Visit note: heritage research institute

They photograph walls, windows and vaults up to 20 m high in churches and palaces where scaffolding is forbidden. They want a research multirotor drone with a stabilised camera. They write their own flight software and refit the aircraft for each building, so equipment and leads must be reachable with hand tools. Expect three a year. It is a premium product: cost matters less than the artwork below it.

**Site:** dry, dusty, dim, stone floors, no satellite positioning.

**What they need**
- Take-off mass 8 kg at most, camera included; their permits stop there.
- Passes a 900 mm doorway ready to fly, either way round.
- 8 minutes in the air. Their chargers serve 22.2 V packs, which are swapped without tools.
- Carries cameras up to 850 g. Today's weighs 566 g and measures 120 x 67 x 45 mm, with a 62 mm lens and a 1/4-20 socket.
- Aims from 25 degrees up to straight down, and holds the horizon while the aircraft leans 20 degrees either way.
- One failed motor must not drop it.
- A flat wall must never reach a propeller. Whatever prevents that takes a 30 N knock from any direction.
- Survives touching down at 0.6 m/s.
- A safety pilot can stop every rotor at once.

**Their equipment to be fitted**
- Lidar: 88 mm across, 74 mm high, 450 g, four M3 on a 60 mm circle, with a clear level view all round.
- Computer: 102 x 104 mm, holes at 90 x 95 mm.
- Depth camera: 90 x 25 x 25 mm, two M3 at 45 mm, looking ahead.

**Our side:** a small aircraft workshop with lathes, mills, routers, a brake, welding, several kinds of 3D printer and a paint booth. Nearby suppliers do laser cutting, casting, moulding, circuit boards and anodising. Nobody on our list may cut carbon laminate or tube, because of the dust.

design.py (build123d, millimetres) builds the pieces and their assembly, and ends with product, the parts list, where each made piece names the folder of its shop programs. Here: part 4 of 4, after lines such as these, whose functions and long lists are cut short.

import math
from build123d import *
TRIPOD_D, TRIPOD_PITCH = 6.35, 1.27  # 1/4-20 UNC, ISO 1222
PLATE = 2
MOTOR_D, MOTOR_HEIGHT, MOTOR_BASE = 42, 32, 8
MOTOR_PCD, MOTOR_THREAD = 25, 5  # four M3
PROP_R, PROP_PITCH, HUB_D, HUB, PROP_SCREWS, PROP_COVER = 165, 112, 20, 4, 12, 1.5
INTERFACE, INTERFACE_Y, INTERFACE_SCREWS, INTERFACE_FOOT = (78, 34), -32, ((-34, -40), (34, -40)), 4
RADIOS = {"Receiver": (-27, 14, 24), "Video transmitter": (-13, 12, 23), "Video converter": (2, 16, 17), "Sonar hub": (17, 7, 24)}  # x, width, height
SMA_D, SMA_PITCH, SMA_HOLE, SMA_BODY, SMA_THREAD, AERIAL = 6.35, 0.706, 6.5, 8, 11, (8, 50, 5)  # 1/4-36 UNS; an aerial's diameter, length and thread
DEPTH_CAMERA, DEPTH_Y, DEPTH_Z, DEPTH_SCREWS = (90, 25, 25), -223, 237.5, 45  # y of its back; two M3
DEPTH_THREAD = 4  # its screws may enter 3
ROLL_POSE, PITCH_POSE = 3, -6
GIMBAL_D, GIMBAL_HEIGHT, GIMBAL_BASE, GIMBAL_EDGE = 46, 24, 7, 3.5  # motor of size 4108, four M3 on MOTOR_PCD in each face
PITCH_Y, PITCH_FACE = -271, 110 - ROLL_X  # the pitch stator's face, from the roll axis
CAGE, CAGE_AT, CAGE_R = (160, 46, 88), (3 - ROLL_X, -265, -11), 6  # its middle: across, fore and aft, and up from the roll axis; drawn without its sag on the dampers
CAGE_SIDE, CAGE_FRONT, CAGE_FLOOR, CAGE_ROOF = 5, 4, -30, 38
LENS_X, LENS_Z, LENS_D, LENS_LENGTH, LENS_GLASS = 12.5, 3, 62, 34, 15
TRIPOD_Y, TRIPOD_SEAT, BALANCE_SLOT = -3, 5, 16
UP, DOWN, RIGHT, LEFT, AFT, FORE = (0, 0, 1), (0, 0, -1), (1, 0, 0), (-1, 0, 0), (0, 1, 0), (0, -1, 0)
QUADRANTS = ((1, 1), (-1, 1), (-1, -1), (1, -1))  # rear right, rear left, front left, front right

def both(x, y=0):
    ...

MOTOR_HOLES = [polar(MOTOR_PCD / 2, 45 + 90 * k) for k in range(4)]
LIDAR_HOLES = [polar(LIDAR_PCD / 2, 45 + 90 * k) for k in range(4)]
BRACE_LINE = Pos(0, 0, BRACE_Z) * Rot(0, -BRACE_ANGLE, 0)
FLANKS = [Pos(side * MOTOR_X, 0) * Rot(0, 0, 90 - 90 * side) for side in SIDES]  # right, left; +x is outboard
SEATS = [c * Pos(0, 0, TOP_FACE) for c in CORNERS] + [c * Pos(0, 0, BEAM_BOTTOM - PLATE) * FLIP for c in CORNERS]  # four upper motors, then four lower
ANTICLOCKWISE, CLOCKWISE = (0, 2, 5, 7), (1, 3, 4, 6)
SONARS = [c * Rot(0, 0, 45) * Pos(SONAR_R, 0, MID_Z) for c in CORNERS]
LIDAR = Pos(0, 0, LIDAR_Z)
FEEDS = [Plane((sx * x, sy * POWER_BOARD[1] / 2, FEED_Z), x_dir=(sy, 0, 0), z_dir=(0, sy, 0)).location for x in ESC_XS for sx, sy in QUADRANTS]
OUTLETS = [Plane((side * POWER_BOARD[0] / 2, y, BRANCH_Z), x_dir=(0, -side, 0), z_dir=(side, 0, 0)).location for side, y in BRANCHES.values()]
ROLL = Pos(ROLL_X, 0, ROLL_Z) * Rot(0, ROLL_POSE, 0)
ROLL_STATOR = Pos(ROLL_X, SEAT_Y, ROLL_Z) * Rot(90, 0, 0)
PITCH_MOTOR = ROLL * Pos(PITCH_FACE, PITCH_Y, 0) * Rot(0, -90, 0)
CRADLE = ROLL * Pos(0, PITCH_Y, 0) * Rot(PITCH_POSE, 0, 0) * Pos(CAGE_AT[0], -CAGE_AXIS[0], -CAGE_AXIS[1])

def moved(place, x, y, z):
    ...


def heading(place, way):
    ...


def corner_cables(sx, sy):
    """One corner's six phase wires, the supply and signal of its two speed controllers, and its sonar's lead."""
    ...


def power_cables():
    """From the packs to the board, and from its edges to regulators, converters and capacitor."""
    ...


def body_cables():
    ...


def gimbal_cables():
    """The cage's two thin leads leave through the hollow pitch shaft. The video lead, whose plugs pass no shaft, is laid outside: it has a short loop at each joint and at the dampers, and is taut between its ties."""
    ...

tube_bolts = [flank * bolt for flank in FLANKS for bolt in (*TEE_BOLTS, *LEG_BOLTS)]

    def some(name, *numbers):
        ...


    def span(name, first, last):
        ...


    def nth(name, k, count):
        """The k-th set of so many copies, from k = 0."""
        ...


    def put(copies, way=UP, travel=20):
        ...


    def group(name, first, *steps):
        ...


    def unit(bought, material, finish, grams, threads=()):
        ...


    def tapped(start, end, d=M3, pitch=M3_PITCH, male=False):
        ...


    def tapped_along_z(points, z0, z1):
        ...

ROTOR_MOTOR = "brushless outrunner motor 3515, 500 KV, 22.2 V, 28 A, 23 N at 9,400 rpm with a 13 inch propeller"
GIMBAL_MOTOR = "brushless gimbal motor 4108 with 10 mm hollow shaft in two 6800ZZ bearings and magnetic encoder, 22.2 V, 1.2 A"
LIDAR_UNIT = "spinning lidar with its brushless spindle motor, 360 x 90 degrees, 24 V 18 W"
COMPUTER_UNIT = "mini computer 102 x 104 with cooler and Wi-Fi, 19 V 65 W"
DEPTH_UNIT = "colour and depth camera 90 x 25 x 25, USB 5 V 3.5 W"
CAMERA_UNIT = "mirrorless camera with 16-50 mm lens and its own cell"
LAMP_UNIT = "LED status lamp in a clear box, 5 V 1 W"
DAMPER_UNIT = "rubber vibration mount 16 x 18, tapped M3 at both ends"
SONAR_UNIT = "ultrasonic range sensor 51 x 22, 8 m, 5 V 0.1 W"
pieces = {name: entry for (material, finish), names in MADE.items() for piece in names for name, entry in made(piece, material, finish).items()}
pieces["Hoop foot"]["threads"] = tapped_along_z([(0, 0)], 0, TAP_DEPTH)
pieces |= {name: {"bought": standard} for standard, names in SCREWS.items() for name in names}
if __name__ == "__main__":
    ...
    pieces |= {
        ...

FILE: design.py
        "Power board sleeve": unit("round spacer M3 x 5, bore 3.2, outside 6, nylon", "nylon", "white plastic", 0.1),
        "Regulator sleeve": unit("round spacer M3 x 4, bore 3.2, outside 6, nylon", "nylon", "white plastic", 0.1),
        "Motor base": unit(ROTOR_MOTOR, "aluminium 7075", "aluminium", 18, tapped_along_z(MOTOR_HOLES, 0, MOTOR_THREAD)),
        "Motor stator": unit(ROTOR_MOTOR, "copper on silicon steel", "copper", 76),
        "Motor bearing": unit(ROTOR_MOTOR, "bearing steel", "steel", 1),
        "Motor magnet ring": unit(ROTOR_MOTOR, "steel and neodymium magnets", "blackened steel", 38),
        "Motor bell": unit(ROTOR_MOTOR, "aluminium and steel", "aluminium", 18, tapped_along_z(both(PROP_SCREWS / 2), MOTOR_HEIGHT, MOTOR_HEIGHT - 6)),
        "Anticlockwise propeller": unit("carbon propeller 13 x 4.4 inch, anticlockwise", "carbon fibre", "#3a3a3f plastic", 15),
        "Clockwise propeller": unit("carbon propeller 13 x 4.4 inch, clockwise", "carbon fibre", "#3a3a3f plastic", 15),
        "Propeller cover": unit("propeller cover plate, holes 12 apart", "aluminium", "aluminium", 1),
        "Speed controller": unit("slim brushless speed controller 6S, 45 A, 17 x 45 x 8, with 14 AWG leads", "circuit board and aluminium", "black plastic", 17),
        "Capacitor": unit("electrolytic capacitor 1500 uF 35 V", "aluminium", "#1f6fd0 plastic", 7),
        "Pack": unit("lithium polymer pack 6S 22.2 V 8000 mAh, 10C and 20C in bursts, with balance lead", "lithium polymer", "#85858a plastic", 960),
        "Cell monitor": unit("six-cell protection monitor with thermistor and alarm, on the balance lead", "circuit board in a sleeve", "black plastic", 6),
        "Pack socket": unit("AS150U board socket, 70 A and 140 A in bursts", "PA6 and brass", "black plastic", 13),
        "Pack plug": unit("AS150U anti-spark plug, 70 A and 140 A in bursts", "PA6 and brass", "black plastic", 17),
        "Feed socket": unit("XT60PW-F angled board socket, 45 A", "PA6 and brass", "black plastic", 3.5),
        "Feed plug": unit("XT60H-M plug with its sheath, 45 A", "PA6 and brass", "black plastic", 3.5),
        "Branch socket": unit("JST VH side-entry board socket, 2 poles, 10 A", "PA66 and brass", "white plastic", 0.6),
        "Branch plug": unit("JST VH latching plug, 2 poles, 10 A", "PA66 and brass", "white plastic", 0.6),
        "Gimbal plug": unit("keyed plug for the gimbal controller", "PA66 and brass", "#cfc8b0 plastic", 0.5),
        "Video plug": unit("angled micro HDMI plug on its thin lead", "PVC and steel", "black plastic", 2),
        "Sensor plug": unit("keyed pair of in-line plugs, 4 poles", "PA66 and brass", "#b8343c plastic", 0.4),
        "Pack strap": {**unit("hook-and-loop strap 20 x 400", "fabric", "black fabric", 8), "flexible": True},
        "Pack sling": {**unit("hook-and-loop strap 20 x 400 with buckle", "fabric", "black fabric", 9), "flexible": True},

        "Aerial socket": unit("angled SMA bulkhead socket on an RG178 lead", "brass", "brass", 3, [tapped((0, 0, 0), (0, 0, SMA_THREAD), SMA_D, SMA_PITCH, True)]),
        "Aerial nut": unit("SMA panel nut 1/4-36", "brass", "brass", 0.4, [tapped((0, 0, 0), (0, 0, PLATE), SMA_D, SMA_PITCH)]),
        "Aerial": unit("stub aerial 2.4 and 5.8 GHz, SMA, 50 long", "brass in TPE", "black plastic", 4, [tapped((0, 0, 0), (0, 0, AERIAL[2]), SMA_D, SMA_PITCH)]),
        "Computer converter": unit("potted DC converter 22.2 V to 19 V 5 A", "aluminium and resin", "dark grey paint", 42),
        "Payload converter": unit("potted DC converter 22.2 V to 12 V 3 A", "aluminium and resin", "dark grey paint", 36),
        "Lidar converter": unit("potted DC converter 22.2 V to 24 V 1.5 A", "aluminium and resin", "dark grey paint", 36),
        "Autopilot": unit("flight controller board in its case, with inertial unit, barometer and two supply inputs, 5 V 2.5 W", "circuit board in ABS", "black plastic", 36),
        "Receiver": unit("radio control receiver 2.4 GHz, 5 V 0.4 W", "circuit board in ABS", "white plastic", 12),
        "Video transmitter": unit("video transmitter 5.8 GHz, 12 V 3 W", "circuit board in aluminium", "dark grey paint", 22),
        "Video converter": unit("HDMI to analogue video converter, 12 V 2 W", "circuit board in ABS", "white plastic", 16),
        "Sonar hub": unit("USB microcontroller module, 5 V 0.3 W", "circuit board", "#9c2530 plastic", 8),
        "Sonar board": unit(SONAR_UNIT, "circuit board", "#1a1f28 plastic", 8),
        "Sonar transducer": unit(SONAR_UNIT, "aluminium", "#77777c paint", 2),
        "Point laser": unit("laser rangefinder 40 m, 5 V 0.7 W", "ABS", "black plastic", 22),
        "Status lamp": unit(LAMP_UNIT, "PC", "clear", 6),
        "Status lamp board": unit(LAMP_UNIT, "circuit board", "#e6d6da plastic", 5),
        "Status lamp LED": unit(LAMP_UNIT, "epoxy", "#e8694a plastic", 0.6),
        "Computer board": unit(COMPUTER_UNIT, "circuit board", "#3f5a30 plastic", 125),
        "Computer cooler": unit(COMPUTER_UNIT, "copper and plastic", "#2b2d38 plastic", 95),
        "Computer ports": unit(COMPUTER_UNIT, "steel", "steel", 15),
        "Lidar base": unit(LIDAR_UNIT, "aluminium", "#e4e4e6 paint", 140, tapped_along_z(LIDAR_HOLES, 0, MOTOR_THREAD)),
        "Lidar main board": unit(LIDAR_UNIT, "circuit board", "black plastic", 22),
        "Lidar stator": unit(LIDAR_UNIT, "copper on silicon steel", "copper", 24),
        "Lidar head": unit(LIDAR_UNIT, "aluminium and glass", "dark grey paint", 130),
        "Lidar window": unit(LIDAR_UNIT, "PC", "#0c0c10 plastic", 16),
        "Lidar cap": unit(LIDAR_UNIT, "aluminium", "#e4e0da paint", 110),
        "Lidar plug": unit(LIDAR_UNIT, "brass", "black paint", 8),
        "Lidar interface": unit("lidar interface module, 24 V 1.5 A, with Ethernet socket", "circuit board", "#33452f plastic", 38, tapped_along_z(INTERFACE_SCREWS, 0, -MOTOR_THREAD)),
        "Depth camera": unit(DEPTH_UNIT, "aluminium", "aluminium", 64, [tapped((x, 0, 0), (x, -DEPTH_THREAD, 0)) for x, _ in both(DEPTH_SCREWS / 2)]),
        "Depth camera glass": unit(DEPTH_UNIT, "glass", "#121218 plastic", 5),
        "Depth camera lens": unit(DEPTH_UNIT, "glass", "#1c1826 plastic", 0.1),
        "Depth camera plug": unit(DEPTH_UNIT, "PVC", "black plastic", 4),
        "Foot cap": unit("rubber end cap for 12 mm skid tube", "rubber", "black rubber", 7),
        "Damper": unit(DAMPER_UNIT, "rubber", "black rubber", 3),
        "Damper nut": unit(DAMPER_UNIT, "steel", "zinc steel", 1.5, tapped_along_z([(0, 0)], 0, MOTOR_THREAD)),
        "Safety cord": {**unit("braided aramid cord 1.5 x 250, 1000 N, knotted to a loop", "fabric", "black fabric", 0.5), "flexible": True},
        "Gimbal controller": unit("two-axis brushless gimbal controller with encoder inputs and frame sensor, 22.2 V, 2 x 1.5 A", "circuit board in ABS", "black plastic", 40),
        "Gimbal motor base": unit(GIMBAL_MOTOR, "aluminium", "black anodised", 24, tapped_along_z(MOTOR_HOLES, 0, MOTOR_THREAD)),
        "Gimbal motor stator": unit(GIMBAL_MOTOR, "copper on silicon steel", "copper", 52),
        "Gimbal motor encoder": unit(GIMBAL_MOTOR, "circuit board", "#2f6a3a plastic", 3),
        "Gimbal motor bearing": unit(GIMBAL_MOTOR, "bearing steel", "steel", 5),
        "Gimbal motor bell": unit(GIMBAL_MOTOR, "aluminium, steel and magnets", "black anodised", 42, tapped_along_z(MOTOR_HOLES, GIMBAL_HEIGHT, GIMBAL_HEIGHT - 4.5)),
        "Lead bush": unit("rubber grommet bush 10 / 12", "rubber", "black rubber", 0.4),
        "Camera body": unit(CAMERA_UNIT, "magnesium", "#3b3b3f plastic", 450, [tapped((LENS_X, TRIPOD_Y, CAGE_FLOOR), (LENS_X, TRIPOD_Y, CAGE_FLOOR + 6), TRIPOD_D, TRIPOD_PITCH)]),
        "Camera lens": unit(CAMERA_UNIT, "PC and glass", "#55555c plastic", 112),
        "Lens glass": unit(CAMERA_UNIT, "glass", "#15101c plastic", 4),
        "Tripod screw": unit("camera screw 1/4-20 x 9.5", "stainless steel", "steel", 7, [tapped((0, 0, -TRIPOD_SEAT), (0, 0, -TRIPOD_SEAT - 4.5), TRIPOD_D, TRIPOD_PITCH, True)]),
        "Cage sensor": unit("inertial sensor board for the gimbal controller, 5 V 0.1 W", "circuit board", "#8d8a92 plastic", 3),
        "Shutter trigger": unit("camera shutter trigger module, 5 V 0.1 W", "circuit board in a sleeve", "#5c1622 plastic", 6),
    }

    CORNER_NAMES = ("rear right", "rear left", "front left", "front right")
    ROTORS = [f"{level} {corner} rotor" for level in ("upper", "lower") for corner in CORNER_NAMES]
    PROPELLERS = {k: f"{name} propeller-{n + 1}" for name, rotors in (("Anticlockwise", ANTICLOCKWISE), ("Clockwise", CLOCKWISE)) for n, k in enumerate(rotors)}

    def motor(k):
        return [f"Motor {part}-{k + 1}" for part in ("base", "stator", "magnet ring", "bell")] + nth("Motor bearing", k, 2)

    def gimbal_stator_parts(k):
        return [f"Gimbal motor {part}-{k + 1}" for part in ("base", "stator", "encoder")] + nth("Gimbal motor bearing", k, 2)

    def tube_bolt(k):
        way = Vector(heading(tube_bolts[k], UP))
        return put(f"Tube bolt-{k + 1}", way, 26), put(f"Tube nut-{k + 1}", -way, 8)

    def in_turn(copies, way, mates, travel=10):
        """Each copy is held in its hole while its mate is screwed on from the other side."""
        return [step for copy, mate in zip(copies, mates) for step in (put(copy, way, travel), put(mate, -Vector(way), travel))]

    def fork_steps(k):
        """A corner's two motors on their plates, screwed to the spacers between them."""
        def plate(n, out, back):
            return group(f"motor {n + 1}", f"Motor plate-{n + 1}", put(motor(n), out), put(nth("Motor screw", n, 4), back, 8))

        lower_screws, upper_screw = nth("Spacer screw", k, 3)[:2], f"Spacer screw-{3 * k + 3}"
        lower = plate(k + 4, DOWN, UP)
        lower["steps"] += in_turn(lower_screws, DOWN, nth("Corner spacer", k, 2))
        return plate(k, UP, DOWN), lower, group(f"fork {k + 1}", f"@motor {k + 5}", put(f"@motor {k + 1}"), put(upper_screw))

    def corner_copies(k, across):
        """The number of a corner's outer bolt, in the cross beam or in the side rail."""
        return 2 * k + (1 if (k % 2 == 0) == across else 2)

    def side_steps(n, ends, outward):
        """A side rail takes its sleeves, its leg socket and a fork at each end; the whole then slides onto both cross beams."""
        along, across = [corner_copies(k, False) for k in ends], [corner_copies(k, True) for k in ends]
        sleeves = some("Crush sleeve", *[8 + hole for hole in along], *[16 + hole for hole in along], *[25 + k for k in ends])
        return (*[step for k in ends for step in fork_steps(k)],
                group(f"side {n}", f"Side rail-{n}", put(sleeves, UP, 22), put(f"Leg socket-{n}", FORE, 195), put(f"@fork {ends[0] + 1}", AFT, 35), put(f"@fork {ends[1] + 1}", FORE, 35),
                      put(some("Corner bolt", *along), UP, 32), put(some("Corner nut", *along), DOWN)),
                put(f"@side {n}", outward, 35), put(some("Corner bolt", *across), UP, 32), put(some("Corner nut", *across), DOWN))

    def tied(*copies):
        return {"put": list(copies), "in_place": "tied"}

    def leg_steps(k):
        flank, n = FLANKS[k], k + 1
        slant = heading(flank * BRACE_LINE, UP)
        return (group(f"leg {n}", f"Leg tee-{n}", put(f"Skid-{n}", FORE, 200), put(f"Foot cap-{2 * k + 1}", heading(flank, AFT), 35), put(f"Foot cap-{2 * k + 2}", heading(flank, FORE), 35),
                      put(f"Leg-{n}", UP, 30), put(f"Brace-{n}", slant, 30), put(f"Brace socket-{n}", slant, 30), *[step for bolt in (0, 1, 2, 3, 5) for step in tube_bolt(6 * k + bolt)]),
                put(f"@leg {n}", DOWN, 30), *tube_bolt(6 * k + 4))

    def sonar_steps(k):
        inward = heading(SONARS[k], LEFT)
        return (group(f"sonar {k + 1}", f"Sonar frame-{k + 1}", put([f"Sonar board-{k + 1}", *nth("Sonar transducer", k, 2)], inward, 12), put(nth("Sonar screw", k, 2), inward, 8)),
                put(f"@sonar {k + 1}", DOWN, 10))

    outboard, inboard = heading(ROLL, RIGHT), heading(ROLL, LEFT)
    beam_sleeves = [*range(1, 9), *[first + corner_copies(k, True) for first in (8, 16) for k in range(4)]]
    order = [
        {"put": ["Bottom plate-1"]},
        put([*span("Brace nut", 1, 4), "Grommet-3"]), *in_turn(span("Root bolt", 1, 8), DOWN, span("Root spacer", 1, 8), 42),
        put([*span("Damper", 1, 4), *span("Damper nut", 1, 8)], DOWN), put(span("Damper screw", 1, 4)),
        put("Point laser-2", DOWN), put(some("Laser screw", 3, 4), DOWN), put(some("Laser nut", 3, 4)), *in_turn(some("Aerial socket", 1, 2), UP, some("Aerial nut", 1, 2), 12),
        group("nose", "Nose bracket-1", put(["Depth camera-1", "Depth camera glass-1", "Depth camera plug-1", *span("Depth camera lens", 1, 5)], FORE),
              put(some("Depth camera screw", 1, 2), AFT), put(["Status lamp-1", "Status lamp board-1", *span("Status lamp LED", 1, 3)])),
        put("@nose"), put(some("Bracket screw", 1, 2)), put(some("Bracket nut", 1, 2), DOWN),
        group("power", "Power board-1", put(some("Pack socket", 1, 2), DOWN), put([*span("Feed socket", 1, 8), *span("Branch socket", 1, 7)]),
              put(span("Power board screw", 1, 4)), put(span("Power board sleeve", 1, 4), DOWN)),
        put("@power", UP, 25), put(span("Power board nut", 1, 4), DOWN),
        *[put(f"Feed plug-{n}", heading(feed, UP), 9) for n, feed in enumerate(FEEDS, 1)], put([*span("Speed controller", 1, 8), "Capacitor-1"]), tied(*span("Controller tie", 1, 4)),
        *in_turn([*some("Pillar screw", 1, 2), *some("Spine screw", 5, 6)], DOWN, [*some("Middle pillar", 3, 4), *some("Spine spacer", 3, 4)]),
        *[step for n, mate in enumerate([*some("Middle pillar", 1, 2), *some("Spine spacer", 1, 2)], 1) for step in (
            group(f"hanging post {n}", f"Hanging post-{n}", put(f"Hanging stud-{n}")), put(f"@hanging post {n}", DOWN), put(mate))],
        *[step for n, inward in ((1, FORE), (2, AFT)) for step in (group(f"beam {n}", f"Cross beam-{n}", put(f"Beam edging-{n}", inward, 5)), put(f"@beam {n}", UP, 60))],
        put(some("Crush sleeve", *beam_sleeves), UP, 30), *side_steps(1, (0, 3), RIGHT), *side_steps(2, (1, 2), LEFT),  # the phase wires are drawn through the beams, and plugged in, before the top plate goes on
        group("top", "Top plate-1", put([*some("Plate edging", 1, 2), *some("Grommet", 1, 2)]), put("Point laser-1"), put(some("Laser screw", 1, 2)), put(some("Laser nut", 1, 2), DOWN),
              *in_turn(["Aerial socket-3"], DOWN, ["Aerial nut-3"], 12), put(["Computer converter-1", "Payload converter-1", "Lidar converter-1"]),
              put(span("Regulator sleeve", 1, 4)), put(some("Regulator board", 1, 2)), put(span("Regulator screw", 1, 4)), put(span("Regulator nut", 1, 4), DOWN)),
        put("@top", UP, 40), put([*span("Root nut", 1, 8), *span("Spine screw", 1, 4)]), *[put(f"Branch plug-{n}", heading(outlet, UP), 60) for n, outlet in enumerate(OUTLETS, 1)],
        put(some("Hoop foot", 1, 2), UP, 35), put(some("Hoop screw", 1, 2), DOWN),
        put(some("Middle rail", 1, 2), UP, 45), put([*span("Rail bolt", 1, 12), *span("Spoke screw", 1, 4)], UP, 37), put(span("Rail nut", 1, 12), DOWN, 12),
        *leg_steps(0), *leg_steps(1), put(span("Brace screw", 1, 4), DOWN, 12),
        put(span("Pillar stud", 1, 4)), put(span("Low pillar", 1, 4)), put("Autopilot pad-1"), put("Autopilot-1"), put(span("Pillar stud", 5, 8)), put("Radio deck-1"),
        put([f"{name}-1" for name in RADIOS]), put(span("Middle pillar", 5, 8)), put(span("Pillar stud", 9, 12)), put(["Computer board-1", "Computer cooler-1", *some("Computer ports", 1, 2)]),
        put(span("High pillar", 1, 4)),
        group("lidar", "Lidar deck-1", put([f"Lidar {part}-1" for part in ("base", "main board", "stator", "head", "window", "cap", "plug")]), put(span("Lidar screw", 1, 4), DOWN),
              put("Lidar interface-1", DOWN), put(some("Lidar screw", 5, 6))),
        put("@lidar"), put(span("Deck screw", 1, 4)), put("Hoop-1", UP, 25), put(some("Aerial", 1, 2), DOWN, 8), put("Aerial-3", UP, 8),
        group("roof", "Pack stop-1", put(some("Stop insert", 1, 2)), put("Carrier plate-1"), put(some("Stop screw", 1, 2))),
        group("carrier", "Carrier floor-1", *in_turn(span("Carrier screw", 5, 8), DOWN, span("Carrier post", 1, 4)), put(["Side wall-1", "Side wall-2", "Front wall-1"], UP, 70),
              put("@roof"), put(span("Carrier screw", 1, 4))),
        put("@carrier", DOWN), put(span("Hanging screw", 1, 4), DOWN, 80), put(span("Pack liner", 1, 4), AFT, 150),
        group("camera", "Camera cage-1", put([*gimbal_stator_parts(1), "Gimbal motor bell-2"], outboard), put(span("Cage washer", 1, 4), inboard), put(span("Cage screw", 1, 4), inboard, 16),
              put(["Camera body-1", "Camera lens-1", "Lens glass-1"], heading(CRADLE, AFT), 80), put("Video plug-1", outboard, 6), put(["Tripod screw-1", "Shutter trigger-1"], heading(CRADLE, DOWN)),
              put(["Cage sensor-1", "Sensor plug-1"], heading(CRADLE, FORE)), put(some("Cage sensor screw", 1, 2), heading(CRADLE, FORE))),
        group("arm", "Roll arm-1", put("Lead bush-1", FORE), put("Lead bush-2", outboard), put([*gimbal_stator_parts(0), "Gimbal motor bell-1"], AFT), put(span("Arm screw", 1, 4), FORE),
              put("@camera", inboard), put(span("Arm screw", 5, 8), outboard), tied(*some("Arm tie", 1, 2))),
        group("gimbal", "Gimbal hanger-1", put(span("Hanger insert", 1, 4)), put("Gimbal controller-1", FORE, 70), put("Damper plate-1"), put(span("Hanger screw", 1, 4)),
              put("@arm", FORE), put(span("Seat screw", 1, 4), AFT), put(some("Gimbal plug", 1, 2), RIGHT), put(some("Gimbal plug", 3, 4), LEFT), tied(*some("Hanger tie", 1, 2))),
        put("@gimbal", DOWN), put(span("Damper screw", 5, 8), DOWN, 8), tied("Safety cord-1", "Nose tie-1", "Supply tie-1", "Lamp tie-1", *some("USB tie", 1, 2)),
        *[step for k in range(4) for step in sonar_steps(k)], put(span("Sonar frame screw", 1, 8)), tied(*span("Spoke tie", 1, 4)),
        *[step for n in range(1, 15) for step in (group(f"guard post {n}", f"Upper guard post-{n}", put(f"Guard stud-{n}", DOWN)), put(f"@guard post {n}"), put(f"Lower guard post-{n}", DOWN))],
        put(some("Guard rail", 1, 2)), put(span("Guard screw", 1, 14)), put(some("Guard rail", 3, 4), DOWN), put(span("Guard screw", 15, 28), DOWN),
        *[step for n in (1, 2) for step in (group(f"pack {n}", f"Pack-{n}", put(f"Cell monitor-{n}", FORE)), put(f"@pack {n}", AFT, 170))],
        tied("Pack sling-1"), tied("Pack strap-1"), put(some("Pack plug", 1, 2), DOWN, 14),
        *[step for rotors, way in ((range(4), UP), (range(4, 8), DOWN)) for step in (
            put([PROPELLERS[k] for k in rotors], way, 130), put([f"Propeller cover-{k + 1}" for k in rotors], way, 8), put([screw for k in rotors for screw in nth("Propeller screw", k, 2)], way, 12))],
    ]

    def spin(turns):
        return {name: 360 * turns * (1 if k in ANTICLOCKWISE else -1) for k, name in enumerate(ROTORS)} | {"lidar head": 180 * turns}

    product = {
        "name": "Coaxial octocopter with lidar and camera gimbal",
        "yearly": 3,
        "balances": True,
        "pieces": pieces,
        "bodies": {
            "frame": ["Bottom plate-1"],
            **{name: [f"Motor bell-{k + 1}", f"Motor magnet ring-{k + 1}", PROPELLERS[k], f"Propeller cover-{k + 1}", *nth("Propeller screw", k, 2)] for k, name in enumerate(ROTORS)},
            "roll arm": ["Roll arm-1", *some("Lead bush", 1, 2), *some("Arm tie", 1, 2), "Gimbal motor bell-1", *gimbal_stator_parts(1), *span("Arm screw", 1, 8)],
            "cage": ["Camera cage-1", "Gimbal motor bell-2", *span("Cage screw", 1, 4), *span("Cage washer", 1, 4), "Camera body-1", "Camera lens-1", "Lens glass-1", "Video plug-1",
                     "Tripod screw-1", "Cage sensor-1", *some("Cage sensor screw", 1, 2), "Sensor plug-1", "Shutter trigger-1"],
            "lidar head": ["Lidar head-1"],
        },
        "joins": [
            *[[copy, "Bottom plate-1", "glue"] for copy in span("Speed controller", 1, 8)],
            *[[f"{name}-1", "Top plate-1", "glue"] for name in ("Computer converter", "Payload converter", "Lidar converter", "Autopilot pad")],
            *[[f"{name}-1", "Radio deck-1", "glue"] for name in RADIOS],
            ["Autopilot-1", "Autopilot pad-1", "glue"], ["Status lamp-1", "Nose bracket-1", "glue"], ["Gimbal controller-1", "Gimbal hanger-1", "glue"], ["Shutter trigger-1", "Camera cage-1", "glue"],
            *[[copy, "Carrier floor-1", "glue"] for copy in span("Pack liner", 1, 4)], *[[f"Cell monitor-{n}", f"Pack-{n}", "glue"] for n in (1, 2)],
            # Epoxy and contact adhesive
            *[[f"{tube_name}-{n}", f"{socket}-{n}", "glue"] for n in (1, 2) for tube_name, socket in (
                ("Side rail", "Leg socket"), ("Leg", "Leg socket"), ("Leg", "Leg tee"), ("Brace", "Leg tee"), ("Brace", "Brace socket"), ("Skid", "Leg tee"))],
            *[["Hoop-1", foot, "glue"] for foot in some("Hoop foot", 1, 2)], ["Capacitor-1", "Bottom plate-1", "glue"],
            *[join for n in (1, 2) for join in ([f"Beam edging-{n}", f"Cross beam-{n}", "glue"], [f"Plate edging-{n}", "Top plate-1", "glue"])],
            # Rubber, stretched on or squeezed in
            *[[f"Foot cap-{n}", f"Skid-{(n + 1) // 2}", "press"] for n in range(1, 5)], *[[bush, "Roll arm-1", "press"] for bush in some("Lead bush", 1, 2)],
            *[[copy, "Gimbal hanger-1", "press"] for copy in span("Hanger insert", 1, 4)], *[[copy, "Pack stop-1", "press"] for copy in some("Stop insert", 1, 2)],
            *[[copy, "Bottom plate-1", "press"] for copy in span("Brace nut", 1, 4)],
            *[[copy, "Power board-1", "solder"] for copy in (*some("Pack socket", 1, 2), *span("Feed socket", 1, 8), *span("Branch socket", 1, 7))],
            *[[f"{kind} plug-{n}", f"{kind} socket-{n}", "press"] for kind, count in (("Pack", 2), ("Feed", 8), ("Branch", 7)) for n in range(1, count + 1)],
            *[[copy, "Gimbal controller-1", "press"] for copy in span("Gimbal plug", 1, 4)], ["Video plug-1", "Camera body-1", "press"],
            *[["Pack strap-1", held, "tie"] for held in ("Pack-1", "Pack-2", "Carrier post-1", "Carrier post-2")], *[["Pack sling-1", held, "tie"] for held in ("Pack-1", "Pack-2", "Carrier floor-1")],
            # Cable ties
            *[[f"Controller tie-{n}", held, "tie"] for n in range(1, 5) for held in (*some("Speed controller", n, n + 4), "Bottom plate-1")],
            *[[f"Spoke tie-{k + 1}", f"Middle rail-{1 if sx > 0 else 2}", "tie"] for k, (sx, _) in enumerate(QUADRANTS)],
            *[join for n in (1, 2) for join in ([f"Arm tie-{n}", "Roll arm-1", "tie"], [f"Hanger tie-{n}", "Gimbal hanger-1", "tie"])],
            ["Safety cord-1", "Bottom plate-1", "tie"],  # hangs slack round the hanger's bar
            ["Nose tie-1", "Bottom plate-1", "tie"], ["Supply tie-1", "Bottom plate-1", "tie"], ["USB tie-1", "Top plate-1", "tie"], ["USB tie-2", "Radio deck-1", "tie"],
            ["Lamp tie-1", "Status lamp-1", "tie"], ["Lamp tie-1", "Nose bracket-1", "tie"],
            # Inside bought units; the dampers' nuts are vulcanised in, and the lens's glass is held by a ring
            *[[f"Damper nut-{n}", f"Damper-{(n + 1) // 2}", "glue"] for n in range(1, 9)], ["Lens glass-1", "Camera lens-1", "glue"],
            *[[led, "Status lamp board-1", "solder"] for led in span("Status lamp LED", 1, 3)], ["Status lamp board-1", "Status lamp-1", "glue"],
        ],
        "joints": [
            *[{"name": name, "type": "hinge", "on": "frame", "moves": name, "at": list(seat.position), "axis": list(UP)} for name, seat in zip(ROTORS, SEATS)],
            {"name": "roll", "type": "hinge", "on": "frame", "moves": "roll arm", "at": list(ROLL_STATOR.position), "axis": list(AFT), "range": [-30 - ROLL_POSE, 30 - ROLL_POSE]},
            {"name": "pitch", "type": "hinge", "on": "roll arm", "moves": "cage", "at": list(PITCH_MOTOR.position), "axis": list(outboard), "range": [-45 - PITCH_POSE, 110 - PITCH_POSE]},
            {"name": "lidar head", "type": "hinge", "on": "frame", "moves": "lidar head", "at": list(LIDAR.position), "axis": list(UP)},
        ],
        "drives": [  # all direct; a rotor motor gives 0.019 N m an ampere, and turns at 9,400 rpm on the 20.3 V of packs under full load, a gimbal motor 0.33 N m an ampere
            *[{"joint": name, "by": [f"Motor stator-{k + 1}", f"Motor bell-{k + 1}"], "rated": 0.35, "peak": 0.53, "speed": 56400} for k, name in enumerate(ROTORS)],
            {"joint": "roll", "by": ["Gimbal motor stator-1", "Gimbal motor bell-1"], "rated": 0.2, "peak": 0.35, "speed": 100},
            {"joint": "pitch", "by": ["Gimbal motor stator-2", "Gimbal motor bell-2"], "rated": 0.2, "peak": 0.35, "speed": 100},
            {"joint": "lidar head", "by": ["Lidar base-1", "Lidar head-1"], "rated": 0.01, "peak": 0.02, "speed": 7200},
        ],
        "tools": [{"on": "Camera cage-1", "at": list(moved(ROLL, 0, PITCH_Y, CAGE_AT[2] + 2)), "payload_kg": 0.85}],
        # Rails
        #   22.2 V: two 6S packs in parallel, 95 A in hover and 230 A for seconds; 10 AWG leads and one AS150U each to the power board, whose copper is laid for the 230 A.
        #     Every lead that leaves the board at this voltage has its fuse, below what its plug and wire bear: eight speed controllers (40 A, XT60, 14 AWG), capacitor (10 A, 18 AWG),
        #     gimbal controller (3 A), regulators (2 A), converters (5, 2 and 2 A). Only these have the VH plug; the sense line and the 5 V outputs have PH plugs of 3 and 4 poles.
        #     As on any flight pack, nothing cuts the packs off in the air: the cell monitors sound an alarm, and the autopilot lands at low voltage.
        #   5 V 3 A, twice: the regulator boards, each to its own supply input of the autopilot, which feeds receiver, point lasers and status lamp.
        #   19 V 5 A: computer, whose USB feeds depth camera, sonar hub and the four sonars.  24 V 1.5 A: lidar, by its interface module.  12 V 3 A: video link.
        # Drives and sensors
        #   Each rotor motor: its own sensorless speed controller, by three 16 AWG silicone wires inside the cross beam (28 A at the peak); a white signal lead from the autopilot.
        #   Roll and pitch motors with their encoders, the cage's inertial sensor and the shutter trigger: the gimbal controller. Lidar head: the lidar's own boards. No drive has a brake.
        #   Receiver, video transmitter and Wi-Fi: each by a coaxial lead to its own aerial, outside the plates.
        # Stop: the safety pilot's switch reaches the autopilot through the receiver and stops all eight rotors; pulling both pack plugs isolates everything but the camera and the cell monitors.
        "cables": [cable for quadrant in QUADRANTS for cable in corner_cables(*quadrant)] + power_cables() + body_cables() + gimbal_cables(),
        "order": order,
        "show": [
            {"move": spin(2), "seconds": 1, "steady": True},
            {"move": spin(5) | {"pitch": -22, "roll": 15}, "seconds": 1.2, "steady": True},
            {"move": spin(9) | {"pitch": 45, "roll": -20}, "seconds": 1.6, "steady": True},
            {"move": spin(12) | {"pitch": 94, "roll": 0}, "seconds": 1.2, "steady": True},
            {"move": spin(15) | {"pitch": 0, "roll": 0}, "seconds": 1.2, "steady": True},
        ],
        "spec": {"grams": 8000, "size": [811, 768, None], "volts": 22.2, "watts": 2100, "run_hours": 0.13},
    }
